**Robot floor track with six-axis arm: product brief**

**Who needs it, and why**
- Contract shops that weld and machine long parts still deburr and brush them by hand.
- They need a six-axis robot arm that travels on a floor track (a linear seventh axis), with a driven brush tool, its controls and an operator's console.

**Work**
- Payload 205 kg on a tool face to ISO 9409-1-160-11-M12.
- Reach at least 2.5 m from the arm's upright axis to its wrist, on both sides of the track.
- Travel at least 5 m, at 1.1 m/s.
- Two shifts a day. The track's lubrication must not stop work.

**Site**
- Indoor hall with metal and abrasive dust.
- Everything that stands on the floor fits in 10 m x 3 m.
- Total mass 7.5 t at most.
- No delivered piece is longer than 5 m, and the site's crane lifts 2 t.
- Supply: 380 V three-phase from a 32 A connection, 13 kW. Compressed air at 6 bar, which must also reach the arm.

**Safety and service**
- Emergency stops at the console and at the control gear.
- The arm must not drop when power fails.
- A carriage that overruns at full speed must be caught mechanically.
- The control gear comes off in one lift on four slings, up to 45° from upright. Two of the slings may hang slack.

**Business**
- 40 a year.
- A middle-priced product: buyers compare it with hand labour, so cost matters, but downtime costs them more.

**Maker**
- A steel fabricator with its own machine shop, which buys its castings.
- Machining is three-axis only, and the gantry mill travels little more than 2 m.

# The design

**What the load does to the machine**

With the arm stretched level, the payload hangs 1.28 + 1.18 + 0.20 = 2.66 m from the shoulder: 2,010 N x 2.66 m = 5.3 kN m. The links add about 7, so the shoulder must hold roughly 12.3 kN m. Stretched sideways, the arm tips the carriage by about 15 kN m. I take 3 t for everything that travels. These masses are estimates until the first machine is weighed.

**A carriage that can't tip**

The rails stand 730 mm apart. Tipping puts 15 / 0.73 = 20.5 kN more on one rail and takes as much off the other, where the weight gives only about 15 kN. Plain wheels would lift. Size 45 profile rails with three flanged blocks a side hold in both directions.

The deck is S355 plate, 960 x 2,400 mm and 39.6 mm thick after grinding, with two windows that save weight. Six risers set its height, and each has a milled lip for its block. Only the rack side's risers are dowelled to the deck, so the other three blocks find their own line.

**A bed that travels in two pieces**

The bed is 8.4 m long and the longest delivery is 5 m, so it is two welded ladders of 4.18 m, bolted and dowelled together. Each has two 200 x 350 x 12 box beams and seven rungs. With 35 kN midway between feet 1,150 mm apart, one beam bends FL³/48EI = 0.03 mm.

The gantry can't mill a whole ladder in one setting. The pads under rails and racks therefore come in lengths of about 2.1 m, two to a section on each side. They are welded on, stress-relieved with the ladder, and only then milled 5 mm deep, which also leaves the shoulders that align rail and rack. Three rail lengths a side and seven racks put a middle length across the splice.

Sixteen feet have an M24 levelling screw and two M20 studs each.

**Driving 5.7 m of travel**

A turning ball screw loses. At 50 mm diameter and 6 m length it whirls at about 170 rpm, while 1.1 m/s on a 40 mm lead needs 1,650. A module 4 helical rack has no such limit.

The 20-tooth pinion moves 266.7 mm a turn. Through a 12:1 right-angle gearbox the motor turns at 2,970 rpm, under its 4,000. At low speed it gives 28 x 12 x 0.85 / 0.0424 = 6.7 kN, or 2.2 m/s² on 3 t. The gearbox plate slides in slots, and two push screws set the backlash.

**Controls ride along**

With a fixed cabinet, every motor and encoder line would flex in the energy chain. With the cabinet on the deck, the chain carries only the mains, the console line and an air hose. The price is that the cabinet, 1.55 m behind the arm, blocks part of the arm's reach. Feeding the chain near mid-stroke keeps it at 37 links, about 3.8 m; fed from one end it would need over 6 m.

The cabinet weighs about 252 kg. On two slings at 45° each eye takes 2,470 / 2 / cos 45° = 1.75 kN. Read strictly, DIN 580 rates a pair of M12 eyes at 240 kg at that angle, which is too little, so they are M16, rated at 500. A 6 mm plate under each leads its pull into the walls.

**The shoulder needs a spring**

Axis 2 has a 42 N m motor and a 249:1 reducer: 42 x 249 x 0.85 = 8.9 kN m, short of 12.3. Without help the motor would need 58 N m. Instead, three nested springs pull on a 250 mm crank. They give 9 kN with the arm upright, where the lever is zero, and 23 kN and 5.6 kN m at 85° forward. The motor is left with 6.7 kN m there, and with about 7.0 at worst, near 60°.

**The other axes**

Axis 1 gives 7.2 kN m through spur gears and a 105:1 hollow reducer. The stretched arm's inertia is about 3,700 kg m², of which the payload is 205 x 2.98² = 1,820, so it accelerates at 1.9 rad/s².

Axis 3 gives 5.1 kN m. The payload asks 2.8 and the links about 1.6.

Axes 4 and 5 give 1.4 and 1.3 kN m, where the payload at the tool face asks 2,010 x 0.2 = 0.4. Axis 6 gives 0.71 kN m, enough for a payload centred 0.35 m off its axis.

Each arm reducer is a cycloidal unit with its own main bearings, so only axis 5 needs a further support bearing. Padded pins stop axes 1 to 3 just past their ranges. They stay soft, so that they bend and don't break.

**Castings at 40 a year**

Base, turret, lower arm, elbow, forearm and tilt housing are sand-cast ductile iron. Patterns pay at this volume, and most of the shapes are hollow. Walls have 1.5° of draft and seats about 3 mm of stock. The turret is split into a floor and a shoulder frame, so that a three-axis spindle reaches every seat. The wrist housing and the elbow's gear case are A356, because weight far out costs torque at the shoulder. Gears are 16MnCr5, hobbed, case-hardened and ground. Sheet pieces are laser-cut and bent.

**Cables through the joints**

The harness rises through hollow axis 1 inside a steel sleeve, runs in the lower arm, loops round the elbow and passes through hollow axis 4. The lead of motor 6 makes loose turns about axis 5. A slip ring feeds the spindle across axis 6. The air hose ends at a coupling on the elbow.

**Bought parts**

Motors come in three frame sizes, each with brake and encoder. Reducers, gearbox, rails, racks, chain, bearings, seals and electrical units are also bought. A pump greases all six blocks and the rack while the machine runs.

**Assembly and service**

The sections are levelled and anchored first; then come rails, racks, blocks, chain, deck and drive. Locating pins are pressed into the castings before the reducers go on, so no reducer's bearing takes the force. The arm's base and turret go up as one unit, and the other links follow one by one. The balancer is closed in a press, and its rod is joined to the arm with the arm upright. Cabinet and console come last. Six buttons on the arm's base release one brake each.

**Check against the brief**

The model doesn't yet have the changes called for below: it still has the console within the arm's reach, and it lacks the safety-rated limits, the buffered 24 V supply, the full-rim gaskets with their added screws and the console's filtered air outlet.

- Payload: met at standstill with its centre at the tool face, where axis 3 gives 5.1 kN m against 4.4. With the centre 0.3 m in front it needs 5.0, which is too close on estimated masses: the links must be weighed before release, and axis 3 needs a stronger motor if they come out heavier. Full speed with full load is not available. In its worst pose, axis 2 lifts at 6 kW x 0.85 / 7.0 kN m, about 42°/s, against 90°/s unloaded.
- Tool face: met, with a 160 mm bolt circle, eleven M12 threads and a 12 mm pin.
- Reach: met, 0.32 + 1.28 + 1.20, about 2.8 m against 2.5. The base turns ±170°, so both sides are served, except where the cabinet stands.
- Travel: met, 5.74 m between buffers and 5.58 m between overtravel switches, against 5. Speed: met by the gearing, 1.1 m/s at 2,970 rpm.
- Floor space: not yet met. As drawn it takes about 9.1 x 2.3 m, but with the console within the arm's reach. Even in the far corner of the 10 m x 3 m the console stands only √(1.6² + 3.0²) = 3.4 m from the arm's axis at the end of travel, and the brush reaches 2.80 + 0.87 = 3.67 m. Before release the console must move to that corner, behind the site's fence and on a longer cable, and safety-rated limits on the track and axis 1 must keep the arm clear of it.
- Mass: met by estimate, about 6.7 t against 7.5. That is 12% over the 6 t I designed to, so it is to be weighed.
- Delivery: met, 4.18 m against 5; the rails' thin cover bands are longer, but come coiled. The heaviest lift is a bed section, about 1.4 t against the crane's 2.
- Supply: to be tested. Motors and spindle add up to 33 kW on their plates, against a 13 kVA transformer. They don't peak together, and I expect a mean near 4 kW, but programs must respect the limit, and the peak of the heaviest one has still to be worked out against 13 kW.
- Air: met, at the elbow.
- Overrun: to be tested. 3 t at 1.1 m/s carries 1.8 kJ, and two buffers take 4, but how far the end plates bend behind them isn't worked out, nor what a motor that still pushes adds; both sums must be done before release. The switches trip 80 mm before the buffers, too late to stop from full speed at the drive's 16 kN peak, so the buffers do part of the work.
- Power failure: met for the static load. Axis 2's brake holds 42 x 249 = 10.5 kN m against 7.0, and axis 3's holds 24 x 249 = 6.0 against 4.4. A moving arm is another matter: with the payload's centre 0.3 m out, axis 3 needs 4.4 + 0.6 = 5.0, and its brake has only 1.0 left to stop a fall. Before release the 24 V supply must be buffered, so that the drives stop the arm on the energy it gives back before the brakes close; how far it sinks is to be tested at full load.
- Emergency stops: met, one on the cabinet and one on the console.
- Cabinet lift: to be tested. The eyes suffice by the sum above, but the thin shells and the four M8 screws between the two cabinets also carry the load.
- Track lubrication: met, the pump works on the move.
- Dust: to be tested. The cabinet's two back panels squeeze their seals only lightly, and its side panel, the console's back panel and the console's pane have no seal. All five need a soft gasket on a full rim before that test, and enough screws to press it evenly; the console then also needs a filtered air outlet, because its fan now blows out past the unsealed back panel. The track's rails lie open, with only the blocks' wipers and the cover bands against the dust; how long they last in it is to be tested too.
- Two-shift life: to be tested, above all the balancer springs and the transformer's cooling.
- Price: not costed; that must be done, and compared with hand labour, before the machine is offered.

design.py (build123d, millimetres) builds the pieces and their assembly, and ends with product, the parts list, where each made piece names the folder of its shop programs. Its other words: bodies: what moves as one, the first standing still; joins: how the copies of a body hold; joints: a tree, each at 0 in the pose drawn; stops: copies that meet at the end of a range; loops: pins that close a linkage; couples: gears, screws, belts and cables; springs: their two ends; cables: drawn only; order: each copy with the way it comes from, and how far; show: about six seconds of the product at work; stands: false if it is held, hung or bolted down; mounted: what a wall, door or bench holds; carries: the load of its use; yearly: how many are made in a year; spec: the ratings, loads, sizes and flows of such a product; drives: what moves each axis; tools: tool points with their payload; unit: two parts of one bought reducer or screw. Part 1 of 5:

FILE: design.py
"""Floor track (linear seventh axis) with its six-axis arm, tool, riding cabinet and console."""
import math
from bisect import bisect
from collections import namedtuple
from functools import cache, partial
from itertools import accumulate

from build123d import *


# ------------------------------------------------------------------ bed (the track runs along Y)
BED_L, END_T, FLANGE_T = 8400, 20, 20
SECTION_L = BED_L / 2 - END_T
SECTION_Y = [END_T, BED_L / 2]
BEAM_L = SECTION_L - 2 * FLANGE_T
BEAM = (200, 350, 12, 24)  # width, height, wall, corner
BEAM_X, BEAM_LOW = 320, 70
BEAM_TOP, BEAM_OUT = BEAM_LOW + BEAM[1], BEAM_X + BEAM[0] / 2
CROSS, CROSS_Z, CROSS_PITCH, CROSS_N = (100, 150, 6, 12), 300, 575, 7
CROSS_L = 2 * BEAM_X - BEAM[0]
GROUND = 0.4  # what grinding takes off a stock thickness
EDGE = 1  # chamfer round the end plates, the deck and the arm adapter
MILLED = 5  # what the gantry mill takes off the welded ladder's seats and ends
PAD_W, PAD_T, PAD_X, PAD_GAP = 220, 20, 285, 4
PAD_ENDS = [END_T, *(k * BED_L / 4 for k in (1, 2, 3)), BED_L - END_T]  # two lengths to a section, each within the gantry's travel
PAD_TOP = BEAM_TOP + PAD_T
END_W, END_CREST_W, END_LOW, END_SHOULDER, END_TOP = 850, 650, 60, 580, 700
SPLICE_BOLTS = [(x, z) for x in (-185, 185) for z in (228, 352)]
CORNER_BOLTS = [(x, z) for x in (-385, 385) for z in (105, 352)]
BUFFER_D, BUFFER_L, BUFFER_AT = 125, 190, [(-72, 510), (72, 510)]
SPLICE_PINS, BED_EARTH = [(120, 290), (-120, 290)], [(0, 150)]
RAIL_X, RAIL_W, RAIL_H, RAIL_PITCH, RAIL_N = 365, 45, 38, 105, 26  # size 45 profile rail, ISO 12090-1
RAIL_L, RAILS, RACKS = RAIL_N * RAIL_PITCH, 3, 7  # odd numbers of lengths: the middle one bridges the bed's splice
RAIL_BAND = (26, 0.5)  # over the rail's screws
BLOCK_W, BLOCK_H, BLOCK_HOLES = 120, 60, [(x, y) for x in (-50, 50) for y in (-40, 40)]
RACK_L, RACK_W, RACK_TIP, RACK_PITCH, RACK_HOLE = 1000, 39, -170, 125, 27
RACK_MODULE, PINION_TEETH, TOOTH_PITCH = 4, 20, RACK_L / 75  # helical, 19.53 degrees
HELIX = math.acos(math.pi * RACK_MODULE / TOOTH_PITCH)
PINION_R = PINION_TEETH * TOOTH_PITCH / math.tau
STRIP_X, STRIP_W, STRIP_H, STRIP_T, STRIP_TOP = 250, 90, 62, 3, 560
POST, POST_PITCH, POST_N = (70, 25), 550, 8
POST_L = STRIP_TOP - STRIP_T - PAD_TOP - MILLED
FOOT_END, FOOT_PITCH = 440, 1150
FOOT_Y = [FOOT_END + FOOT_PITCH * k for k in range(7)] + [BED_L - FOOT_END]
FOOT_IN, FOOT_OUT, FOOT_W, FOOT_T, LEVEL_X, STUD_Y = 250, 545, 200, 25, 490, 48
GUSSET_T, GUSSET_H, GUSSET_Y = 15, 110, 77
FLOOR_OUT, FLOOR_W, FLOOR_T = 640, 260, 20
CAM, CAM_L, CAM_X, CAM_END, CAM_HOLES = (25, 20), 280, 187.5, 1100, (25, 95)

# ------------------------------------------------------------------ energy chain and tray
CHAIN_X, CHAIN_W, CHAIN_H, CHAIN_R, BIGHT_Y = 665, 180, 80, 200, 3020
LINKS_LOW, LINKS_BENT, LINKS_HIGH, LINK_T, LINK_PIN = 14, 6, 17, 8, 30
LINK = 2 * CHAIN_R * math.sin(math.pi / 2 / LINKS_BENT)
CHAIN_BOLTS = [(-50, 90), (50, 90)]  # from the last pivot
LANES, SEPARATORS = {"mains": (14, 18), "console": (-14, 10), "air": (-46, 16)}, (-28, -2)  # across the chain: place and diameter
FIXED_Y, MOVING_Y = BIGHT_Y + LINKS_LOW * LINK, BIGHT_Y + LINKS_HIGH * LINK
TRAY_W, TRAY_H, TRAY_T, TRAY_L, TRAY_Y, TRAY_Z = 250, 55, 3, 3620, 4730, 70
SUPPORT_PITCH, SUPPORT_W, SUPPORT_T, TRAY_BOLT = 1190, 130, 6, (105, 22)
CHAIN_LOW = TRAY_Z + TRAY_T + CHAIN_H / 2
CHAIN_HIGH = CHAIN_LOW + 2 * CHAIN_R
DRIVER_T, DRIVER_L, DRIVER_Y = 6, 280, 4700

# ------------------------------------------------------------------ carriage
DECK_W, DECK_L, DECK_T, DECK_TOP, DECK_Y = 960, 2400, 40 - GROUND, 665, 4500
DECK_LOW = DECK_TOP - DECK_T
BLOCK_Y = [3460, 4240, 5450]
RISER, RISER_LIP = (130, 200), 6  # the lip is the runner block's reference edge
RISER_H = DECK_LOW - PAD_TOP - BLOCK_H
STRIKER, STRIKER_L, STRIKER_REACH = (60, 180), 290, 1120  # under each end of the deck
TRAVEL = [END_T + BUFFER_L - (DECK_Y - STRIKER_REACH), BED_L - END_T - BUFFER_L - (DECK_Y + STRIKER_REACH)]
ARM_Y, ADAPTER_T = 3750, 30 - GROUND
ADAPTER_BOLTS = [(s * x, y) for s in (-1, 1) for x, y in ((398, -170), (398, 100), (398, 370), (260, 620))]
DRIVE_X, DRIVE_Y, DRIVE_T = RACK_TIP - RACK_MODULE + PINION_R, 4800, 20
DRIVE_BOLTS = [(x, y) for x in (-112, 112) for y in (-108, 108)]
GEARBOX_SPIGOT, GEARBOX_INPUT, GEARBOX_RATIO = 140, (170, 0, 100), 12
PINION_DROP = DECK_TOP + DRIVE_T - PAD_TOP - 1
PUSH, PUSH_L, PUSH_X, PUSH_BOLT_Y, PUSH_SCREW_Y = (25, 25), 260, 167.5, 112, 60
SWITCH_Z, SWITCH_PITCH, BRACKET_L, BRACKET_T = 524, 60, 180, 4
SWITCH_Y = DECK_Y - SWITCH_PITCH / 2  # home trips 140 before the near buffers, overtravel 80 before either pair

# ------------------------------------------------------------------ cabinet and console
CABINET_W, CABINET_D, CABINET_Y, SKIN_T, SHELF_T = 700, 600, 5300, 2, 4
STAND, STAND_L, STAND_X, STAND_Y = (200, 250, 10, 20), 480, 370, 5460
PLINTH = (60, 80, 3, 6)
PLINTH_X, PLINTH_HOLES = (CABINET_W - PLINTH[0]) / 2, (-200, -30, 200)
PLINTH_SIDE_L = CABINET_D - 2 * PLINTH[0]
LOWER_H, UPPER_H = 900, 562
SHELL_X, SHELL_Y = CABINET_W / 2 - 2, CABINET_D / 2 - 2  # outer faces
LEDGE, LEDGE_L, LEDGE_BOLT = (30, 8), 560, 120
LEDGE_X = SHELL_X - SKIN_T - LEDGE[0] / 2
EYE_THREAD, EYE_SHANK, EYE_COLLAR, EYE_RING, EYE_H = 16, 27, (35, 12), (35, 63), 62  # DIN 580 M16: collar across and high, ring inside and outside
SLING_ANGLE, SLING_PULL = 45, 1760  # from upright, at most; newtons in a sling when two of the four carry both cabinets
CORNER_PLATE, CORNER_PLATE_T = 62, 6  # welded into the shell's corners and to the roof, it leads a lifting eye's pull into the walls
UNIT_X, UNIT_BOLT_Y = 150, 220
COVER_W, COVER_D, COVER_BOLT = 560, 50, 300
COVERS = {"Transformer cover": (6, 345), "Filter cover": (385, 150), "Fan cover": (580, 210)}  # foot and height on the lower shell
CONSOLE_AT, CASTOR_H = (1200, 8750), 110
CONSOLE_LINE = [(-296, 905), (-370, 905), (-370, 1045), (20, 1262), (294, 1262), (294, 0)]  # hood, from the front panel over the desk

# ------------------------------------------------------------------ arm (X forward, Y to its left)
SHOULDER, LOWER_L, ELBOW_RISE, FORE_L, WRIST_L = (320, 780), 1280, 200, 1182.5, 200
POSE = [-11, 41, 7, 0, -48, 0]
LIMITS = [(-170, 170), (-65, 85), (-180, 70), (-300, 300), (-130, 130), (-360, 360)]
STOCK, DRAFT = 3, math.tan(math.radians(1.5))
SUNK = (13, 6)  # counterbores for the screws that hold a casting while it is faced
Motor = namedtuple("Motor", "side length pilot circle screw shaft reach key kg kw torque")
MOTORS = {  # torque: at standstill, and of the brake; S and L: a short and a long stack; the 150 and 100 flanges are IEC 60072 FF165 and FF115
    "180": Motor(180, 290, 114.3, 200, 12, 35, 65, 10, 30, 6, 42),
    "180S": Motor(180, 255, 114.3, 200, 12, 35, 65, 10, 23, 5, 28),
    "150L": Motor(150, 275, 130, 165, 10, 28, 55, 8, 21, 5, 24),
    "150": Motor(150, 240, 130, 165, 10, 28, 55, 8, 16, 3, 14),
    "100": Motor(100, 200, 95, 115, 8, 19, 45, 6, 7, 2.5, 8),
}
SHAFT_SHOULDER = 7  # from a motor's flange
Reducer = namedtuple("Reducer", "d flange circle n screw spigot sink barrel hub height hub_circle hub_n hub_screw pilot bore kg")
REDUCERS = {  # catalogue units with main bearings and seal
    1: Reducer(470, 30, 438, 16, 12, 400, 12, 405, 340, 110, 280, 12, 16, 130, 96, 95),
    2: Reducer(395, 30, 363, 16, 16, 320, 20, 332, 290, 95, 235, 12, 16, 100, 61, 78),
    3: Reducer(325, 25, 299, 16, 12, 250, 15, 274, 240, 70, 190, 12, 16, 100, 51, 42),
    4: Reducer(290, 22, 268, 12, 10, 200, 12, 246, 228, 70, 206, 12, 10, 160, 81, 26),
    5: Reducer(170, 16, 152, 8, 8, 100, 6, 136, 116, 61, 80, 8, 10, 50, 35, 8),
}
REDUCERS[6] = REDUCERS[5]
BASE_FRONT, BASE_REAR, BASE_W, BASE_FOOT, BASE_RIM, BASE_SEAT, BOX_TOP = 377, 627, 720, 36, 250, 150, 190
BASE_BOLTS = [(a * x, b * y) for a in (-1, 1) for b in (-1, 1) for x, y in ((250, 318), (335, 240))]
BASE_PINS = [(335, 318), (-335, -318)]
STOP_R, STOP_Z, STOP_TOP = 350, 185, 262  # the stop pin of axis 1
STOP_D, STOP_L, DAMPER_T, DAMPER_L = 50, 170, 5, 30
STOP2_ANGLE, LUG2_ANGLE = 272.5, 16.5  # on the crank's circle: the frame's pin and the lower arm's front lug
STOP3_R, STOP3_ANGLE, STOP3_D, STOP3_Y, STOP3_L = 168, 235, 40, -245, 85
SEGMENT_R, SEGMENT_ANGLE, SEGMENT_T = (139, 192), 89, 35
HUB_DOWELS = {1: (12, 40), 2: (12, 40), 3: (12, 40), 4: (8, 24), 5: (8, 24), 6: (8, 24)}  # diamond pins: each is pressed into a link and clocks it on its reducer
SLEEVE_CIRCLES = {1: 88, 4: 64}  # four M4 hold each cable sleeve in its hollow reducer
TABLE_LOW, TABLE_TOP, CASE1_TOP = 260, 310, 380
GEARS1, MODULE1, GEAR1_Z, GEAR1_W, TRAIN_ANGLE = (46, 56, 24), 3, 316, 30, 25  # centre gear, idler, pinion
IDLER_R = MODULE1 * (GEARS1[0] + GEARS1[1]) / 2
MOTOR1_R = IDLER_R + MODULE1 * (GEARS1[1] + GEARS1[2]) / 2
FRAME_PARTING, SEAT2_Y, MOTOR2_Y = -140, -170, -100
FRAME_BOLTS = [(-50, -135), (30, -135), (105, -135), (235, -135), (165, -205), (65, -252), (-40, -256)]
FRAME_PINS = [(140, -125), (12, -256)]
HUB2_Y, SEAT3_Y, MOTOR3_Y = SEAT2_Y - REDUCERS[2].height, -120, 14
HUB3_Y = SEAT3_Y - REDUCERS[3].height
ARM_PARTING, ARM_WALL = -305, 16
ARM_ROWS = [(*row, ARM_PARTING) for row in (  # along the arm, back, front, outer side, inner side, fullness
    (-230, -230, 230, -365, -272, 4), (40, -228, 232, -365, -272, 4), (200, -185, 238, -365, -268, 4), (300, -155, 232, -362, -228, 4.5),
    (420, -142, 208, -358, -182, 5), (700, -148, 150, -352, -180, 5), (1000, -160, 118, -348, -184, 5), (1150, -165, 142, -346, -197, 4.5),
    (1270, -168, 168, -345, -198, 4), (1448, -168, 168, -345, -198, 4))]
ARM_WINDOWS = [(115, 340, 40), (11, 563, 52), (-24, 804, 52), (-25, 1030, 40)]  # across, along, radius
ARM_HOLES = [(-75, 470), (115, 500), (-75, 660), (85, 690), (-95, 920), (50, 920)]
HUB_COVERS = {"Shoulder cover": (0, 186, -371), "Elbow cover": (LOWER_L, 141, -351)}  # along, radius, seat
TRUNNION, BALANCER_Y, CRANK_R = (-450, 700), -215, 250
CAN_D, CAN_WALL, CAN_BACK, CAN_FRONT, ROD_D, ROD_L = 273, 12.5, -200, 380, 40, 585
HORN_IN, HORN_T, CRADLE_T, PIVOT_D, PIVOT_SEAT = 150, 30, 45, 50, 62
CRADLE_BOLTS = [(-300, -120), (-300, -260), (-170, -190), (-170, -260)]
CRADLE_PINS = [(-235, -80), (-235, -255)]
Spring = namedtuple("Spring", "outer wire active_coils free_length")
# Hot-coiled 51CrV4 to EN 13906-1, with ground ends, shot-peened and preset: 670 MPa at most in use, 755 when solid.
# The middle one is wound left-hand. Together 52 N/mm: 9 kN with the arm upright, 23 kN and 5.6 kN m with it level
OUTER_SPRING, MIDDLE_SPRING, INNER_SPRING = Spring(240, 21, 8.5, 790), Spring(188, 17, 10, 695), Spring(146, 14, 11.5, 545)
SPIGOTS = {OUTER_SPRING: (0, 12), MIDDLE_SPRING: (12, 22), INNER_SPRING: (22, 30)}  # each spring's seat and the top of the spigot in it, at both ends
HOUSING_BACK, SEAT4_X, CASE4_FLOOR, CASE4_RIM, CAP4_T = -172, 160, -194, -240, 28
GEARS4, MODULE4, GEAR4_X, GEAR4_W = (46, 41, 24), 2.5, -200, 28  # wheel, idler, pinion
IDLER4_Y = MODULE4 * (GEARS4[0] + GEARS4[1]) / 2
MOTOR4_Y = IDLER4_Y + MODULE4 * (GEARS4[1] + GEARS4[2]) / 2
FORE_START, FORE_END, FORE_D, FORE_FLANGE_D, FORE_FLANGE_T = SEAT4_X + REDUCERS[4].height, 650, 180, 230, 22
MOTOR5_X, FORK_IN, FORK_RIGHT, FORK_LEFT, TRUNNION5_SEAT = 798, 91, -131, 125, 111
BELT_TEETH, PULLEYS, BELT_Y, BELT_W, BELT_T = (32, 60), (49.8, 94.3), -158, 18, 3  # HTD 5M
BELT_COVER_BOLTS = [(930, 0), (1050, 0)]
WRIST_COVER_BOLTS = [(x, z) for x in (790, 985, 1180) for z in (-79, 79)]
TILT_BACK, TILT_FRONT, TILT_SIDE, SEAT6_X = -64, 84, 86, 104
TOOL_CIRCLE, TOOL_PILOT = 160, 100  # ISO 9409-1-160-11-M12
TOOL_PLATE_T, BAR_D, BAR_L, BAR_CIRCLE, GUARD_D, GUARD_L, GUARD_FLOOR = 18, 32, 560, 168, 270, 75, 14
BOARD, BOARD_T, SPACER_L = (124, 76), 1.6, 10
BOARD_HOLES = [(x, y) for x in (-57, 57) for y in (-33, 33)]
CHANNELS = [17 * k - 43 for k in range(6)]
SUPPLY_TERMINAL, BRAKE_TERMINALS, BUTTON_TERMINALS = (0, -31), [(x, 27) for x in CHANNELS], [(x, -7) for x in CHANNELS]
CLEAR = {3: 3.4, 4: 4.5, 5: 5.5, 6: 6.6, 8: 9, 10: 11, 12: 13.5, 16: 17.5, 20: 22, 24: 26}
KEY_PLAY = 0.3
SLIP, SNUG, FIRM, TIGHT, SEAL_GRIP = 0.06, 0.02, 0.04, 0.09, 0.3  # on the diameter: play of a pilot; interference of a bearing, a solid pin, a bush or ring, a lip seal

# ================================================================== ways of drawing
WAYS = {"+x": (1, 0, 0), "-x": (-1, 0, 0), "+y": (0, 1, 0), "-y": (0, -1, 0), "+z": (0, 0, 1), "-z": (0, 0, -1)}
ON_FLOOR = (Align.CENTER, Align.CENTER, Align.MIN)
CUT = Mode.SUBTRACT


def point(axis, level, spot):
    """A point at that level of the axis; spot gives its other two coordinates, in the order x, y, z."""
    rest = list(spot[:2])
    rest.insert("xyz".index(axis[-1]), level)
    return Vector(*rest)


def at(origin, z="+z", x=None):
    """A place whose Z and X axes point the named ways."""
    return Location(Plane(origin, x_dir=WAYS[x or ("+y" if z[1] == "x" else "+x")], z_dir=WAYS[z]))


def on(way, level, spots=((0, 0),)):
    """Places on a face that looks that way."""
    return [at(point(way, level, spot), way) for spot in spots]


def polar(r, degrees, centre=(0, 0)):
    return centre[0] + r * math.cos(math.radians(degrees)), centre[1] + r * math.sin(math.radians(degrees))


def bolt_circle(d, n, centre=(0, 0), first=None):
    return [polar(d / 2, (180 / n if first is None else first) + 360 * k / n, centre) for k in range(n)]


def row(n, pitch, middle=0):
    return [middle + pitch * (k - (n - 1) / 2) for k in range(n)]


def corners(x0, x1, y0, y1, r):
    """The corner circles of a rounded rectangle."""
    return [(x0 + r, y0 + r, r), (x1 - r, y0 + r, r), (x1 - r, y1 - r, r), (x0 + r, y1 - r, r)]


def hull(axis, level, circles, grow=0):
    """The outline of a band laid round circles (u, v, r), which are given anticlockwise."""
    if len(circles) == 1:
        return Wire.make_circle(circles[0][2] + grow, Plane(at(point(axis, level, circles[0]), "+" + axis[-1])))
    pairs = list(zip(circles, circles[1:] + circles[:1]))
    leave = [math.degrees(math.atan2(b[1] - a[1], b[0] - a[0]) - math.acos((a[2] - b[2]) / math.dist(a[:2], b[:2]))) for a, b in pairs]
    rim = lambda c, angle: point(axis, level, polar(c[2] + grow, angle, c))
    edges = []
    for k, (a, b) in enumerate(pairs):
        middle = leave[k - 1] + (leave[k] - leave[k - 1]) % 360 / 2
        edges += [Edge.make_three_point_arc(rim(a, leave[k - 1]), rim(a, middle), rim(a, leave[k])), Edge.make_line(rim(a, leave[k]), rim(b, leave[k]))]
    return Wire(edges)


def swell(axis, circles, levels, mode=Mode.ADD):
    """Lofts that outline along the axis through levels (where, how much larger): drafted bosses, walls and pockets."""
    add(Solid.make_loft([hull(axis, level, circles, grow) for level, grow in levels], ruled=True), mode=mode)


def drafted(start, end, r=0, grow=0):
    """Levels of a wall that leans in from start to end, and is rounded there by r."""
    way, lean = math.copysign(1, end - start), grow - DRAFT * (abs(end - start) - r)
    turns = [math.radians(a) for a in ((0, 30, 60, 90) if r else (0,))]
    return [(start, grow)] + [(end - way * r * (1 - math.sin(a)), lean - r * (1 - math.cos(a))) for a in turns]


def both_ways(low, parting, high, r_low=0, r_high=0):
    return drafted(parting, low, r_low)[:0:-1] + drafted(parting, high, r_high)


def drafted_slab(axis, low, high, pull, mode=Mode.INTERSECT, lean=0.02, reach=400):
    """A slab across the axis whose two faces lean in on both sides of the parting."""
    third = next(a for a in "xyz" if a not in (axis, pull))
    a, p, t = (Vector(WAYS["+" + k]) for k in (axis, pull, third))
    step = lean * reach
    rim = [(low, 0), (low + step, -reach), (high - step, -reach), (high, 0), (high - step, reach), (low + step, reach)]
    add(Solid.extrude(Face(Wire.make_polygon([a * u + p * v - t * 2000 for u, v in rim])), t * 4000), mode=mode)


def rod(axis, d, start, end, spots=((0, 0),), mode=Mode.ADD):
    with Locations(*on("+" + axis, min(start, end), spots)):
        Cylinder(d / 2, abs(end - start), align=ON_FLOOR, mode=mode)


def block(x0, x1, y0, y1, z0, z1, mode=Mode.ADD):
    with Locations(((x0 + x1) / 2, (y0 + y1) / 2, (z0 + z1) / 2)):
        Box(abs(x1 - x0), abs(y1 - y0), abs(z1 - z0), mode=mode)


# A machined feature; its places look out of the metal. above: how far the metal that it takes away may stand over them.
Feature = namedtuple("Feature", "kind places d depth above more", defaults=(0, None))


def drilled(places, d, depth, above=0):
    return Feature("drill", places, d, depth, above)


def tapped(places, d, depth, pitch=None):
    return Feature("tap", places, d, depth, 0, pitch)


def reamed(places, d, depth):
    return Feature("ream", places, d, depth)


def bored(places, d, depth, above=0, cored=0):
    """A round seat with a flat floor; cored: the hole that is there before."""
    return Feature("bore", places, d, depth, above, cored)


def spot_faced(places, d, above):
    return Feature("spot", places, d, 0, above)


def faced(way, level, circles, above=6, hollow=0):
    """A flat face inside the outline round the circles; hollow: a round middle with no metal in it."""
    return Feature("face", on(way, level), hollow, 0, above, (way, level, circles))


def rebated(place, length, width, above):
    """An open step along the place's X: its shoulder stands on that axis, and its floor runs out toward +Y."""
    return Feature("rebate", [place], width, 0, above, length)


def slotted(places, d, depth, travel):
    """A slot along each place's X."""
    return Feature("slot", places, d, depth, 0, travel)


def machine(features):
    """Cuts the features out of the part that is being built."""
    for f in features:
        if f.kind == "rebate":
            with Locations(*f.places):
                Box(f.more, f.d, f.above, align=(Align.CENTER, Align.MIN, Align.MIN), mode=CUT)
            continue
        if f.kind == "slot":
            with BuildSketch(*f.places) as slots:
                SlotCenterToCenter(f.more, f.d)
            extrude(slots.sketch, -f.depth, mode=CUT)
            continue
        if f.kind == "face":
            way, level, circles = f.more
            add(Solid.extrude(Face(hull(way, level, circles)), Vector(WAYS[way]) * f.above), mode=CUT)
            continue
        tip = 0 if f.kind in ("bore", "spot") else 0.3 * f.d
        half = Wire.make_polygon([(0, 0, f.above), (f.d / 2, 0, f.above), (f.d / 2, 0, -f.depth), (0, 0, -f.depth - tip)])
        with Locations(*f.places):
            add(Solid.revolve(Face(half), 360, Axis.Z), mode=CUT)


def stepped(outside, inside=(), start=0, edge=0.8):
    """The outer and inner line (r, z) of a turned piece, from steps (diameter, up to z), with a lead-in at each outer corner."""
    def line(steps, out):
        spots, z = [], start
        for k, (d, to) in enumerate(steps):
            r = d / 2
            proud = lambda other: not 0 <= other < len(steps) or out * (d - steps[other][0]) > 3 * edge
            spots += [(r - out * edge, z), (r, z + edge)] if edge and proud(k - 1) else [(r, z)]
            spots += [(r, to - edge), (r - out * edge, to)] if edge and proud(k + 1) else [(r, to)]
            z = to
        return spots
    return line(outside, 1), line(inside, -1)


def turned(profile, features=()):
    outer, inner = profile
    with BuildPart() as piece:
        with BuildSketch(Plane.XZ):
            Polygon(*outer, *(inner[::-1] or [(0, outer[-1][1]), (0, outer[0][1])]), align=None)
        revolve(axis=Axis.Z)
        machine(features)
    return piece.part


def sawn(section, length, features=()):
    """A length of flat bar (w, h) or box section (w, h, wall, corner), standing on Z."""
    with BuildPart() as piece:
        with BuildSketch():
            if len(section) == 2:
                Rectangle(*section)
            else:
                w, h, wall, r = section
                RectangleRounded(w, h, r)
                RectangleRounded(w - 2 * wall, h - 2 * wall, r - wall, mode=CUT)
        extrude(amount=length)
        machine(features)
    return piece.part


Fold = namedtuple("Fold", "line t length")  # the middle line of the sheet in XY; it runs along Z
BEND_R = 1.5  # inner radius, in thicknesses


def fold(sheet):
    """Adds a bent sheet to the part that is being built."""
    spots = [Vector(*p) for p in sheet.line]
    ways = [(b - a).normalized() for a, b in zip(spots, spots[1:])]
    left = [Vector(-w.Y, w.X) for w in ways]
    edges, tips, middle_r = [], [], (BEND_R + 0.5) * sheet.t
    for side in (sheet.t / 2, -sheet.t / 2):
        here = spots[0] + left[0] * side
        tips.append((here, spots[-1] + left[-1] * side))
        for k in range(1, len(ways)):
            hand = math.copysign(1, ways[k - 1].cross(ways[k]).Z)
            centre = spots[k] - ways[k - 1] * middle_r * math.tan(math.radians(ways[k - 1].get_angle(ways[k])) / 2) + left[k - 1] * hand * middle_r
            arc = [centre + n * (side - hand * middle_r) for n in (left[k - 1], (left[k - 1] + left[k]).normalized(), left[k])]
            edges += [Edge.make_line(here, arc[0]), Edge.make_three_point_arc(*arc)]
            here = arc[2]
        edges.append(Edge.make_line(here, tips[-1][1]))
    extrude(Face(Wire(edges + [Edge.make_line(*pair) for pair in zip(*tips)])), sheet.length, dir=(0, 0, 1))


def plate(circles, t):
    """Adds a flat plate on XY."""
    extrude(Face(hull("z", 0, circles)), t, dir=(0, 0, 1))


def rims(piece):
    """The outer edges of a flat plate's two faces."""
    low, *_, high = piece.faces().filter_by(Plane.XY).sort_by(Axis.Z)
    return [*low.outer_wire().edges(), *high.outer_wire().edges()]


def disc(d, t, holes):
    """A round plate with holes (diameter, spots)."""
    with BuildPart() as piece:
        rod("z", d, 0, t)
        for size, spots in holes:
            rod("z", size, 0, t, spots, CUT)
    return piece.part


BACKLASH = 0.06  # off each gear's teeth


def tooth_face(module, teeth, helix=0.0):
    """The section of a 20 degree involute gear, with a tooth on +X."""
    pressure = math.atan(math.tan(math.radians(20)) / math.cos(helix))
    pitch_r = module * teeth / 2 / math.cos(helix)
    base_r, root_r, tip_r = pitch_r * math.cos(pressure), pitch_r - 1.25 * module, pitch_r + module
    involute = lambda r: math.tan(a := math.acos(min(base_r / r, 1))) - a
    half = lambda r: math.degrees(math.pi / 2 / teeth - BACKLASH / 2 / pitch_r + involute(pitch_r) - involute(r))
    low, edges = max(base_r, root_r), []
    for k in range(teeth):
        spot = lambda r, side, n=k: polar(r, 360 * n / teeth + side * half(r))
        for side in (-1, 1):
            edges.append(Edge.make_three_point_arc(spot(low, side), spot(pitch_r, side), spot(tip_r, side)))
            if low > root_r:
                edges.append(Edge.make_line(spot(root_r, side), spot(low, side)))
        edges += [Edge.make_line(spot(tip_r, -1), spot(tip_r, 1)), Edge.make_line(spot(root_r, 1), spot(root_r, -1, k + 1))]
    return Face(Wire(edges))


def key_top(motor):
    return motor.shaft / 2 + 0.35 * motor.key


def keyway(motor, start, end):
    block(0, key_top(motor) + KEY_PLAY, -motor.key / 2, motor.key / 2, start, end, CUT)


def section(x, y0, y1, z0, z1, n, mid, slope):
    """A full oval across X at x, widest at mid. n: 2 is an ellipse, 6 nearly square. Both halves lean in by slope."""
    y, half, edges = (y0 + y1) / 2, (y1 - y0) / 2, []
    for high in (z1 - mid, z0 - mid):
        lean = min(slope * abs(high), 0.6 * half)
        turns = [k * math.pi / 400 for k in range(401)]
        rise = [abs(math.sin(t)) ** (2 / n) if 0 < k < 400 else 0 for k, t in enumerate(turns)]
        fine = [Vector(x, y + (half - lean * r) * math.copysign(abs(math.cos(t)) ** (2 / n), math.cos(t)), mid + high * r) for t, r in zip(turns, rise)]
        run = [0, *accumulate((b - a).length for a, b in zip(fine, fine[1:]))]
        spots = [(bisect(run, s := run[-1] * k / 12) - 1, s) for k in range(1, 12)]
        points = [fine[0], *(fine[i] + (fine[i + 1] - fine[i]) * ((s - run[i]) / (run[i + 1] - run[i])) for i, s in spots), fine[-1]]
        ways = [Vector(0, -lean, way * high).normalized() * (run[-1] / 12) for way in (1, -1)]
        edges.append(Edge.make_spline(points, ways, parameters=list(range(13)), scale=False))
    return Wire(edges)


def barrel(end, depth):
    """Rows that close an end as a round hub."""
    x, y0, y1, z0, z1, n, mid = end
    y, rows = (y0 + y1) / 2, []
    for f in (0.12, 0.2, 0.3, 0.4, 0.5, 0.6, 0.7, 0.8, 0.87, 0.93, 0.97, 0.99, 1):
        fz = 1 - (1 - f) ** 4 * 1.3
        rows.append((x + depth * (1 - math.sqrt(1 - f * f)), y + (y0 - y) * f, y + (y1 - y) * f, mid + (z0 - mid) * fz, mid + (z1 - mid) * fz, n, mid))
    return rows


def even(rows):
    """Rows at even steps, on curves that pass through the given ones and never overshoot them."""
    steps = [math.hypot(b[0] - a[0], max(abs(v - u) for u, v in zip(a[1:5], b[1:5]))) for a, b in zip(rows, rows[1:])]
    rates = [[(v - u) / h for u, v in zip(a, b)] for a, b, h in zip(rows, rows[1:], steps)]
    slopes = [rates[0], *([2 * p * q / (p + q) if p * q > 0 else 0 for p, q in zip(a, b)] for a, b in zip(rates, rates[1:])), rates[-1]]
    out, count = [], min(max(round(sum(steps) / 30), 16), 48)
    for i in range(count):
        s, k = i * sum(steps) / (count - 1), 0
        while k < len(steps) - 1 and s > steps[k]:
            s, k = s - steps[k], k + 1
        t, h = s / steps[k], steps[k]
        out.append([(1 + 2 * t) * (1 - t) ** 2 * a + t * (1 - t) ** 2 * h * p + t * t * (3 - 2 * t) * b + t * t * (t - 1) * h * q for a, b, p, q in zip(rows[k], rows[k + 1], slopes[k], slopes[k + 1])])
    return out


def sculpted(rows, plane=Plane.XY):
    """A smooth, drafted solid along the plane's X through rows (x, y0, y1, z0, z1, n, mid)."""
    rows = even(rows)
    near = [(rows[max(k - 1, 0)], rows[min(k + 1, len(rows) - 1)]) for k in range(len(rows))]
    steep = [min(math.hypot(1, max(abs(b[1] - a[1]), abs(b[2] - a[2])) / (b[0] - a[0])), 4) for a, b in near]
    return Solid.make_loft([plane * section(*r, DRAFT * s) for r, s in zip(rows, steep)])


# ================================================================== bed
def make_beam():
    return sawn(BEAM, BEAM_L)


def make_cross_member():
    return sawn(CROSS, CROSS_L, CROSS_CUTS)


CROSS_CUTS = [drilled(on("-y", -CROSS[1] / 2, [(0, CROSS_L / 2)]), 8, CROSS[2] + 1)]  # vent for welding
FLANGE_OUTLINE = corners(-BEAM_OUT, BEAM_OUT, BEAM_LOW, BEAM_TOP, 12)
FLANGE_CUTS = [faced("+z", FLANGE_T, FLANGE_OUTLINE), tapped(on("+z", FLANGE_T, CORNER_BOLTS), 16, FLANGE_T), tapped(on("-z", 0, BED_EARTH), 6, 15),
               reamed(on("+z", FLANGE_T, SPLICE_PINS[:1]), 16, FLANGE_T), reamed(on("+z", FLANGE_T, SPLICE_PINS[1:]), 16.05, FLANGE_T)]


def make_section_flange():
    """Closes a ladder section; it takes an end plate or the next section"""
    with BuildPart() as piece:
        plate(FLANGE_OUTLINE, FLANGE_T + MILLED)
        rod("z", CLEAR[20], 0, FLANGE_T, SPLICE_BOLTS, CUT)
        machine(FLANGE_CUTS)
    return piece.part


END_PLATE_CUTS = [drilled(on("+z", END_T, SPLICE_BOLTS), CLEAR[20], END_T), tapped(on("-z", 0, BUFFER_AT), 12, 15)]


def make_end_plate():
    half = [(END_W / 2, END_LOW), (END_W / 2, END_SHOULDER), (END_CREST_W / 2, END_SHOULDER), (END_CREST_W / 2, END_TOP)]
    with BuildPart() as piece:
        with BuildSketch() as outline:
            Polygon(*half, *[(-x, z) for x, z in half[::-1]], align=None)
            fillet(outline.vertices(), 5)
        extrude(amount=END_T)
        chamfer(rims(piece), EDGE)
        rod("z", 20, 0, END_T, CORNER_BOLTS, CUT)
        machine(END_PLATE_CUTS)
    return piece.part


RAIL_HOLES, RAIL_Y, RAIL_SCREW_Y = row(RAIL_N, RAIL_PITCH), row(RAILS, RAIL_L, BED_L / 2), row(RAILS * RAIL_N, RAIL_PITCH, BED_L / 2)
RACK_Y = row(RACKS, RACK_L, (BED_L - RACK_L) / 2)
RACK_HOLES = row(RACK_L // RACK_PITCH, RACK_PITCH, RACK_L / 2)
RACK_PINS = [33, RACK_L - 33]
RAIL_SCREWS = [(s * RAIL_X, y) for s in (-1, 1) for y in RAIL_SCREW_Y]
RACK_SCREWS, RACK_DOWELS = ([(RACK_TIP - RACK_HOLE, start + y) for start in RACK_Y for y in holes] for holes in (RACK_HOLES, RACK_PINS))
CAM_SCREWS = [(CAM_X, y) for hole in CAM_HOLES for y in (CAM_END + hole, BED_L - CAM_END - hole)]
PADS = {1: ("Rail pad", "Middle rail pad", "Middle rail pad", "Far rail pad"), -1: ("Near rack pad", "Second rack pad", "Third rack pad", "Far rack pad")}  # on each side, from the near end
PAD_SPANS = [((a + b) / 2, b - a - PAD_GAP) for a, b in zip(PAD_ENDS, PAD_ENDS[1:])]  # middle and length
PAD_CLAMP_X, PAD_CLAMP_Y = 25, row(4, 600)  # fixture holes


def pad_span(name):
    """Side, middle and length of its first copy."""
    return next((side, *PAD_SPANS[names.index(name)]) for side, names in PADS.items() if name in names)


def over_pad(name, spots):
    side, middle, length = pad_span(name)
    return [(x, y) for x, y in spots if x * side > 0 and abs(y - middle) < length / 2]


def pad_cuts(name):
    """Two seats, whose shoulders are the datums of rail and rack, and their holes"""
    side, middle, length = pad_span(name)
    holes = lambda spots: on("+z", PAD_T, shifted(over_pad(name, spots), (-side * PAD_X, -middle)))
    shoulders = [side * (x - PAD_X) for x in (RAIL_X - RAIL_W / 2, RACK_W - RACK_TIP)]
    cuts = [drilled(on("+z", PAD_T + MILLED, [(side * PAD_CLAMP_X, y) for y in PAD_CLAMP_Y]), 9, PAD_T + MILLED),
            *[rebated(at((x, 0, PAD_T), "+z", "-y" if x > 0 else "+y"), length, PAD_W / 2 - abs(x), MILLED) for x in shoulders],
            tapped(holes(RAIL_SCREWS), 12, PAD_T), tapped(holes(CAM_SCREWS), 6, PAD_T), tapped(holes(RACK_SCREWS), 8, PAD_T), reamed(holes(RACK_DOWELS), 8, PAD_T)]
    return [cut for cut in cuts if cut.places]


def pad(name):
    """The strip posts are welded on the land between the seats, which stays as rolled."""
    with BuildPart() as piece:
        Box(PAD_W, pad_span(name)[2], PAD_T + MILLED, align=ON_FLOOR)
        machine(pad_cuts(name))
    return piece.part


def make_rail_pad():
    return pad("Rail pad")


def make_middle_rail_pad():
    return pad("Middle rail pad")


def make_far_rail_pad():
    return pad("Far rail pad")


def make_near_rack_pad():
    return pad("Near rack pad")


def make_second_rack_pad():
    return pad("Second rack pad")


def make_third_rack_pad():
    return pad("Third rack pad")


def make_far_rack_pad():
    return pad("Far rack pad")


POST_Y = row(POST_N, POST_PITCH, SECTION_L / 2)
POST_CUTS = [tapped(on("+z", POST_L), 8, 20)]
STRIP = Fold([(s * (STRIP_W - STRIP_T) / 2, y) for s, y in ((-1, -STRIP_H), (-1, -STRIP_T / 2), (1, -STRIP_T / 2), (1, -STRIP_H))], STRIP_T, SECTION_L - 2)


def make_strip_post():
    return sawn(POST, POST_L, POST_CUTS)


def make_cover_strip():
    with BuildPart() as piece:
        fold(STRIP)
        rod("y", CLEAR[8], -STRIP_T, 0, [(0, y - 1) for y in POST_Y], CUT)
    return piece.part


STUDS = [(LEVEL_X, -STUD_Y), (LEVEL_X, STUD_Y)]
FOOT_CUTS = [tapped(on("+z", FOOT_T, [(LEVEL_X, 0)]), 24, FOOT_T)]
FLOOR_CUTS = [tapped(on("+z", FLOOR_T, STUDS), 20, FLOOR_T)]


def make_foot_plate():
    with BuildPart() as piece:
        plate(corners(FOOT_IN + 50, FOOT_OUT, -FOOT_W / 2, FOOT_W / 2, 6), FOOT_T)
        rod("z", CLEAR[20], 0, FOOT_T, STUDS, CUT)
        machine(FOOT_CUTS)
    return piece.part


def make_gusset():
    reach = FOOT_OUT - BEAM_OUT - 6
    with BuildPart() as piece:
        with BuildSketch():
            Polygon((0, 0), (reach, 0), (reach, 10), (12, GUSSET_H), (0, GUSSET_H), align=None)
        extrude(amount=GUSSET_T)
    return piece.part


def make_floor_plate():
    with BuildPart() as piece:
        plate(corners(FOOT_IN, FLOOR_OUT, -FLOOR_W / 2, FLOOR_W / 2, 6), FLOOR_T)
        rod("z", CLEAR[20], 0, FLOOR_T, [(FLOOR_OUT - 42, y) for y in (-85, 85)], CUT)  # for the site's M20 resin anchors
        machine(FLOOR_CUTS)
    return piece.part


CAM_SINK = 7  # the sensors pass 3 mm over the flag, so its screws are sunk
CAM_SEATS = on("+y", CAM[1] / 2 - CAM_SINK, [(0, z) for z in CAM_HOLES])
CAM_CUTS = [spot_faced(CAM_SEATS, 11, CAM_SINK), drilled(CAM_SEATS, CLEAR[6], CAM[1] - CAM_SINK)]


def make_limit_flag():
    return sawn(CAM, CAM_L, CAM_CUTS)


TRAY = Fold([(s * (TRAY_W - TRAY_T) / 2, y) for s, y in ((-1, TRAY_H), (-1, TRAY_T / 2), (1, TRAY_T / 2), (1, TRAY_H))], TRAY_T, TRAY_L)
TRAY_HOLES = [(s * TRAY_BOLT[0], TRAY_BOLT[1] + SUPPORT_PITCH * k) for k in range(4) for s in (-1, 1)]
AIR_LANE, AIR_IN_Y = LANES["air"][0], TRAY_Y + TRAY_L - 160  # where the site's air is coupled on
SUPPORT_HALF = [(150, TRAY_Z - SUPPORT_T / 2), (150, SUPPORT_T / 2), (220, SUPPORT_T / 2)]
SUPPORT = Fold([(-x, y) for x, y in SUPPORT_HALF[::-1]] + SUPPORT_HALF, SUPPORT_T, SUPPORT_W)
SUPPORT_CUTS = [tapped(on("+y", TRAY_Z, [(a * TRAY_BOLT[0], SUPPORT_W / 2 + b * TRAY_BOLT[1]) for a in (-1, 1) for b in (-1, 1)]), 6, SUPPORT_T)]


def make_chain_tray():
    with BuildPart() as piece:
        fold(TRAY)
        rod("y", CLEAR[6], 0, TRAY_T, TRAY_HOLES + [(x, TRAY_Y - FIXED_Y - y) for x, y in CHAIN_BOLTS], CUT)
        rod("y", CLEAR[8], 0, TRAY_T, [(-AIR_LANE, AIR_IN_Y - TRAY_Y)], CUT)
    return piece.part


def make_tray_support():
    with BuildPart() as piece:
        fold(SUPPORT)
        rod("y", CLEAR[12], 0, SUPPORT_T, [(x, SUPPORT_W / 2) for x in (-198, 198)], CUT)  # for the site's M12 anchors
        machine(SUPPORT_CUTS)
    return piece.part


# ================================================================== carriage
RISER_BOLTS = [(s * RAIL_X + u, y + v) for s in (-1, 1) for y in BLOCK_Y for u, v in BLOCK_HOLES]
STAND_BOLT_Y = (STAND_Y - 190, STAND_Y + 190)
STAND_BOLTS = [(s * STAND_X, y) for s in (-1, 1) for y in STAND_BOLT_Y]
DRIVER_BOLTS = [(445, y) for y in row(3, 100, DRIVER_Y + DRIVER_L / 2)]
BRACKET_BOLTS = [(110, y) for y in row(2, 120, SWITCH_Y)]
STRIKER_Y, STRIKER_HOLES = row(2, 2 * STRIKER_REACH - STRIKER[0], DECK_Y), row(4, 75)
STRIKER_BOLTS = [(x, y) for x in STRIKER_HOLES for y in STRIKER_Y]
PUSH_BOLTS = [(DRIVE_X + PUSH_X, DRIVE_Y + s * PUSH_BOLT_Y) for s in (-1, 1)]
NIP_X, NIP_L, NIP_HALF, NIP_LOW = RACK_TIP + 3, 122, 88, BEAM_TOP + 3.3  # a guard round the pinion
NIP_BOLTS = [(x, y) for x in row(2, 70, NIP_X + NIP_L / 2) for y in row(2, 2 * NIP_HALF + 36, DRIVE_Y)]
PUMP_AT = (-370, 4560)
PUMP_BOLTS = [(0, -70), (0, 70)]
DECK_EARTH = [(-240, 5085)]
DECK_WAY_D, DECK_WAYS = 64, [(CAM_X, 4660), (-370, 4720)]  # for the switches' leads and the grease lines
RISER_PINS = [(0, -75), (0, 75)]  # on the rack's side only, so that the other three blocks find their own line
RISER_DOWELS = [[(-RAIL_X, y + v) for _, v in RISER_PINS] for y in BLOCK_Y]
LINE_D, LINE_DROPS, LINE_X, LINE_CROSS_Y, RACK_LINE_Y = 4, [14 + 5 * k for k in range(6)], RAIL_X + 78, 4615, 4722  # grease lines under the deck
CLIPS_ALONG = [(s * LINE_X, y) for s in (-1, 1) for y in (3720, 4080, 4470, 5000, 5220)]
CLIPS_ACROSS = [(x, LINE_CROSS_Y) for x in row(3, STRIP_X)] + [(-STRIP_X, RACK_LINE_Y)]


def shifted(spots, by):
    return [(x + by[0], y + by[1]) for x, y in spots]


def on_deck(spots, down=0):
    return on("+z", DECK_T - down, shifted(spots, (0, -DECK_Y)))


DECK_CLAMPS = [(x, y) for x in (-250, 250) for y in (-1120, 60, 1150)]  # fixture holes
DECK_CUTS = [drilled(on("+z", DECK_T, DECK_CLAMPS), 9, DECK_T),
             spot_faced(on_deck(RISER_BOLTS, 13), 20, 13), drilled(on_deck(RISER_BOLTS, 13), CLEAR[12], DECK_T - 13), tapped(on_deck(STAND_BOLTS), 12, DECK_T),
             tapped(on_deck(shifted(ADAPTER_BOLTS, (0, ARM_Y)) + shifted(DRIVE_BOLTS, (DRIVE_X, DRIVE_Y))), 16, DECK_T),
             spot_faced(on_deck(STRIKER_BOLTS, 17), 26, 17), drilled(on_deck(STRIKER_BOLTS, 17), CLEAR[16], DECK_T - 17), tapped(on_deck(DECK_EARTH), 6, 15),
             tapped(on_deck(PUSH_BOLTS), 10, DECK_T), tapped(on_deck(DRIVER_BOLTS + BRACKET_BOLTS + NIP_BOLTS + shifted(PUMP_BOLTS, PUMP_AT)), 8, DECK_T),
             reamed(on("-z", 0, shifted(sum(RISER_DOWELS, []), (0, -DECK_Y))), 12.05, 15), tapped(on("-z", 0, shifted(CLIPS_ALONG + CLIPS_ACROSS, (0, -DECK_Y))), 6, 15)]


def make_deck():
    with BuildPart() as piece:
        with BuildSketch():
            RectangleRounded(DECK_W, DECK_L, 12)
            with Locations((0, CABINET_Y - DECK_Y - 55), (0, ARM_Y - DECK_Y + 80)):  # windows that save weight
                RectangleRounded(420, 580, 60, mode=CUT)
        extrude(amount=DECK_T)
        chamfer(rims(piece), EDGE)
        rod("z", GEARBOX_SPIGOT + 30, 0, DECK_T, [(DRIVE_X, DRIVE_Y - DECK_Y)], CUT)
        rod("z", DECK_WAY_D, 0, DECK_T, shifted(DECK_WAYS, (0, -DECK_Y)), CUT)
        machine(DECK_CUTS)
    return piece.part


STRIKER_CUTS = [tapped(on("+y", STRIKER[1] / 2, [(0, STRIKER_L / 2 + x) for x in STRIKER_HOLES]), 16, 34)]


def make_striker():
    return sawn(STRIKER, STRIKER_L, STRIKER_CUTS)


RISER_SHIFT = (RISER[0] - BLOCK_W) / 2
RISER_TOP = RISER_LIP + RISER_H
RISER_CUTS = [rebated(at((BLOCK_W / 2 - RISER_SHIFT, 0, RISER_LIP), "-z", "-y"), RISER[1], BLOCK_W, RISER_LIP),
              drilled(on("+z", RISER_TOP, shifted(BLOCK_HOLES, (-RISER_SHIFT, 0))), CLEAR[12], RISER_H), reamed(on("+z", RISER_TOP, shifted(RISER_PINS, (-RISER_SHIFT, 0))), 12, 14)]


def make_riser():
    return sawn(RISER, RISER_TOP, RISER_CUTS)


ADAPTER_CUTS = [drilled(on("+z", ADAPTER_T, ADAPTER_BOLTS), CLEAR[16], ADAPTER_T), tapped(on("+z", ADAPTER_T, [(y, -x) for x, y in BASE_BOLTS]), 24, ADAPTER_T),
                reamed(on("+z", ADAPTER_T, [(y, -x) for x, y in BASE_PINS]), 12, ADAPTER_T)]


def make_arm_adapter():
    with BuildPart() as piece:
        plate(corners(-430, 430, -400, 660, 30), ADAPTER_T)
        chamfer(rims(piece), EDGE)
        rod("z", 420, 0, ADAPTER_T, mode=CUT)
        machine(ADAPTER_CUTS)
    return piece.part


GEARBOX_BOLTS = bolt_circle(200, 4)
DRIVE_PLATE_CLAMPS = [(0, -112), (0, 112), (-112, 0), (112, 0)]  # fixture holes
DRIVE_PLATE_CUTS = [drilled(on("+z", DRIVE_T, DRIVE_PLATE_CLAMPS), 9, DRIVE_T), bored(on("+z", DRIVE_T), GEARBOX_SPIGOT, DRIVE_T + 0.5, cored=GEARBOX_SPIGOT - 4),
                    tapped(on("+z", DRIVE_T, GEARBOX_BOLTS), 12, DRIVE_T)]


def make_drive_plate():
    """Carries the gearbox; its slots let the pinion be set into the rack"""
    with BuildPart() as piece:
        with BuildSketch():
            RectangleRounded(296, 280, 10)
            with Locations(*DRIVE_BOLTS):
                SlotOverall(26, CLEAR[16], mode=CUT)
        extrude(amount=DRIVE_T)
        machine(DRIVE_PLATE_CUTS)
    return piece.part


PINION_GUARD = Fold([(0.5, NIP_LOW), (NIP_HALF, NIP_LOW), (NIP_HALF, DECK_LOW - SKIN_T / 2), (NIP_HALF + 34, DECK_LOW - SKIN_T / 2)], SKIN_T, NIP_L)  # one of two halves

def make_pinion_guard():
    with BuildPart() as piece:
        fold(PINION_GUARD)
        rod("y", CLEAR[8], DECK_LOW - SKIN_T, DECK_LOW, [(y - DRIVE_Y, x - NIP_X) for x, y in NIP_BOLTS[1::2]], CUT)
    return piece.part


def make_guard_end():
    with BuildPart() as piece:
        plate(corners(-NIP_HALF - 4, NIP_HALF + 4, NIP_LOW - SKIN_T / 2, DECK_LOW - 3, 3), SKIN_T)
    return piece.part


PUSH_CUTS = [drilled(on("+y", PUSH[1] / 2, [(0, z) for z in row(2, 2 * PUSH_BOLT_Y, PUSH_L / 2)]), CLEAR[10], PUSH[1]),
             tapped(on("+x", PUSH[0] / 2, [(0, z) for z in row(2, 2 * PUSH_SCREW_Y, PUSH_L / 2)]), 10, PUSH[0])]


def make_push_block():
    return sawn(PUSH, PUSH_L, PUSH_CUTS)


CHAIN_TOP = CHAIN_HIGH + CHAIN_H / 2
DRIVER = Fold([(420, DECK_TOP + DRIVER_T / 2), (500, DECK_TOP + DRIVER_T / 2), (500, CHAIN_TOP + DRIVER_T / 2), (CHAIN_X + CHAIN_W / 2, CHAIN_TOP + DRIVER_T / 2)], DRIVER_T, DRIVER_L)
BRACKET = Fold([(90, DECK_LOW - BRACKET_T / 2), (146, DECK_LOW - BRACKET_T / 2), (146, SWITCH_Z - BRACKET_T / 2), (202, SWITCH_Z - BRACKET_T / 2)], BRACKET_T, BRACKET_L)
DRIVER_CUTS = [tapped(on("-y", CHAIN_TOP, [(CHAIN_X + x, DRIVER_Y + DRIVER_L - MOVING_Y - y) for x, y in CHAIN_BOLTS]), 6, DRIVER_T)]
BRACKET_CUTS = [tapped(on("+y", SWITCH_Z, [(CAM_X, z) for z in row(3, SWITCH_PITCH, BRACKET_L / 2)]), 18, BRACKET_T, pitch=1)]


def make_chain_driver():
    with BuildPart() as piece:
        fold(DRIVER)
        rod("y", CLEAR[8], DECK_TOP, DECK_TOP + DRIVER_T, [(x, DRIVER_Y + DRIVER_L - y) for x, y in DRIVER_BOLTS], CUT)
        machine(DRIVER_CUTS)
    return piece.part


def make_sensor_bracket():
    with BuildPart() as piece:
        fold(BRACKET)
        rod("y", CLEAR[8], DECK_LOW - BRACKET_T, DECK_LOW, shifted(BRACKET_BOLTS, (0, BRACKET_L / 2 - SWITCH_Y)), CUT)
        machine(BRACKET_CUTS)
    return piece.part


# ================================================================== cabinet and console
STAND_BACK = STAND_Y + STAND_L / 2
STAND_HOLES = [(0, STAND_BACK - y) for y in STAND_BOLT_Y]
STAND_CUTS = [drilled(on("-y", -STAND[1] / 2, STAND_HOLES), CLEAR[12], STAND[2]), drilled(on("+y", STAND[1] / 2, STAND_HOLES), 26, STAND[2]),  # screws, and the driver's way to them
              tapped(on("+y", STAND[1] / 2, [(s * (STAND_X - PLINTH_X), STAND_BACK - CABINET_Y - y) for s in (-1, 1) for y in PLINTH_HOLES[1:]]), 10, STAND[2])]
SLEEVE_D, SLEEVE_WALL, SLEEVE_L = 20, 4.5, PLINTH[1] - PLINTH[2]  # dropped through the plinth's top wall, it keeps a screw from crushing it
PLINTH_SPOTS = [(0, PLINTH_SIDE_L / 2 - y) for y in PLINTH_HOLES]
PLINTH_CUTS = [drilled(on("+y", PLINTH[1] / 2, PLINTH_SPOTS), SLEEVE_D + 1, PLINTH[2]), drilled(on("-y", -PLINTH[1] / 2, PLINTH_SPOTS), CLEAR[10], PLINTH[2])]


def make_cabinet_stand():
    return sawn(STAND, STAND_L, STAND_CUTS)


def make_plinth_front():
    return sawn(PLINTH, CABINET_W)


def make_plinth_sleeve():
    return disc(SLEEVE_D, SLEEVE_L, [(SLEEVE_D - 2 * SLEEVE_WALL, [(0, 0)])])


def make_plinth_side():
    return sawn(PLINTH, PLINTH_SIDE_L, PLINTH_CUTS)


SHELF = corners(-CABINET_W / 2, CABINET_W / 2, -CABINET_D / 2, CABINET_D / 2, 6)
LEDGE_BOLTS = [(a * LEDGE_X, b * LEDGE_BOLT) for a in (-1, 1) for b in (-1, 1)]
CLINCH = {5: (6.4, 8.7, 2), 6: (8.7, 11, 4)}  # hole, body and height of a self-clinching nut
CABLE_WAY, SLOT_Y, FLOOR_EARTH = (200, 44), -215, [(250, -228)]
ENTRIES = {  # place and diameter of each cable in a floor's entry plate
    "Lower": {"mains": (80, 18), "console": (56, 10), "track": (36, 14), "home": (2, 5), "near": (10, 5), "far": (18, 5), "pump": (-8, 6), "arm": (-30, 28), "earth": (-50, 6), "signals": (-62, 12)},
    "Upper": {"mains": (80, 14), "console": (56, 10), "stop": (38, 6), "home": (2, 5), "near": (10, 5), "far": (18, 5), "pump": (-8, 6), "drives": (-32, 14), "earth": (-46, 6), "signals": (-62, 12), "bus": (-85, 6)},
    "Console": {"mains": (56, 18), "console": (84, 10), "earth": (-20, 6)},
}
ENTRY_H = 16
LEDGE_CUTS = [tapped(on("+y", LEDGE[1] / 2, [(0, z) for z in row(2, 2 * LEDGE_BOLT, LEDGE_L / 2)]), 8, LEDGE[1])]


def unit_bolts(*sides):
    return [(side * UNIT_X, y) for side in sides for y in (-UNIT_BOLT_Y, UNIT_BOLT_Y)]


def make_cabinet_floor():
    with BuildPart() as piece:
        plate(SHELF, SHELF_T)
        rod("z", CLEAR[10], 0, SHELF_T, [(s * PLINTH_X, y) for s in (-1, 1) for y in PLINTH_HOLES], CUT)
        rod("z", CLEAR[8], 0, SHELF_T, LEDGE_BOLTS, CUT)
        with BuildSketch(Pos(0, SLOT_Y)):
            SlotOverall(*CABLE_WAY)
        extrude(amount=SHELF_T, mode=CUT)
        rod("z", CLINCH[6][0], 0, SHELF_T, unit_bolts(-1, 1) + FLOOR_EARTH, CUT)
    return piece.part


EYE_INSET = SKIN_T + CORNER_PLATE / 2
LIFTING_EYES = [(a * (SHELL_X - EYE_INSET), b * (SHELL_Y - EYE_INSET)) for a in (-1, 1) for b in (-1, 1)]


def make_cabinet_roof():
    with BuildPart() as piece:
        plate(SHELF, SHELF_T)
        rod("z", CLEAR[EYE_THREAD], 0, SHELF_T, LIFTING_EYES, CUT)
    return piece.part


def make_corner_plate():
    with BuildPart() as piece:
        with BuildSketch():
            RectangleRounded(CORNER_PLATE, CORNER_PLATE, 4)
        extrude(amount=CORNER_PLATE_T)
        rod("z", CLEAR[EYE_THREAD], 0, CORNER_PLATE_T, mode=CUT)
    return piece.part


def make_cabinet_ledge():
    return sawn(LEDGE, LEDGE_L, LEDGE_CUTS)


SHELL_HALF = [(SHELL_X - SKIN_T / 2, SKIN_T / 2 - SHELL_Y), (SHELL_X - SKIN_T / 2, SHELL_Y - SKIN_T / 2), (SHELL_X - 36, SHELL_Y - SKIN_T / 2)]
LOWER_SHELL, UPPER_SHELL = (Fold([(-x, y) for x, y in SHELL_HALF[::-1]] + SHELL_HALF, SKIN_T, h) for h in (LOWER_H, UPPER_H))
COOLER_Z, COOLER_BOLTS = 618, [(x, z) for x in (-215, 215) for z in (-240, 240)]
INTAKE_Z, INTAKE_BOLTS, LOUVRE_AT = 170, [(x, z) for x in (-220, 220) for z in (-80, 80)], (-100, 445)
EXCHANGER_Z, EXCHANGER_BOLTS = 270, [(x, z) for x in (-186, 186) for z in (-150, 150)]
SIDE_PANEL, SIDE_PANEL_AT = (370, 820), (100, 420)
SIDE_BOLTS = [(y, z) for y in (-170, 170) for z in (-390, 390)]
GLAND_AT, COOLER_LEAD = (-270, 860), (-160, 820)
KNOBS, KNOB_D = [(75, 295), (75, 240)], 22.3  # IEC 60947-5-1 panel holes


def door_bolts(height):
    return [(s * (SHELL_X - 22), z) for s in (-1, 1) for z in (50, height - 50)]


COVER_BOLTS = {name: [(s * COVER_BOLT, z) for s in (-1, 1) for z in (25, height - 25)] for name, (foot, height) in COVERS.items()}
FRONT_BOLTS = [spot for name, (foot, height) in COVERS.items() for spot in shifted(COVER_BOLTS[name], (0, foot))]
NUT_HOLE, PANEL_EARTH = CLINCH[5][0], [(-100, 0)]
LOWER_SHELL_NUTS = on("+y", SHELL_Y, door_bolts(LOWER_H)) + on("-y", -SHELL_Y, FRONT_BOLTS + shifted(COOLER_BOLTS, (0, COOLER_Z)) + shifted(INTAKE_BOLTS, (0, INTAKE_Z))) + on("+x", SHELL_X, shifted(SIDE_BOLTS, SIDE_PANEL_AT))
UPPER_SHELL_NUTS = on("+y", SHELL_Y, door_bolts(UPPER_H)) + on("-y", -SHELL_Y, shifted(EXCHANGER_BOLTS, (0, EXCHANGER_Z)))


def vents(way, level, centre, length, count):
    """A field of level slots through a skin."""
    with BuildSketch(*on(way, level, [(centre[0], z) for z in row(count, 14, centre[1])])) as slots:
        SlotOverall(length, 9)
    extrude(slots.sketch, -SKIN_T, mode=CUT)


def make_lower_shell():
    with BuildPart() as piece:
        fold(LOWER_SHELL)
        with BuildSketch(*on("+x", SHELL_X, [SIDE_PANEL_AT])):  # service opening behind the side panel
            RectangleRounded(SIDE_PANEL[0] - 70, SIDE_PANEL[1] - 80, 15)
        extrude(amount=-SKIN_T, mode=CUT)
        rod("y", 20.4, -SHELL_Y, SKIN_T - SHELL_Y, [GLAND_AT], CUT)
        vents("-y", -SHELL_Y, (0, INTAKE_Z), 380, 10)  # air comes in through the filter behind the transformer cover
        with BuildSketch(*on("-y", -SHELL_Y, [(0, COOLER_Z)])):  # and the cooler's fans draw it out
            RectangleRounded(380, 430, 15)
        extrude(amount=-SKIN_T, mode=CUT)
        machine([drilled(LOWER_SHELL_NUTS, NUT_HOLE, SKIN_T)])
    return piece.part
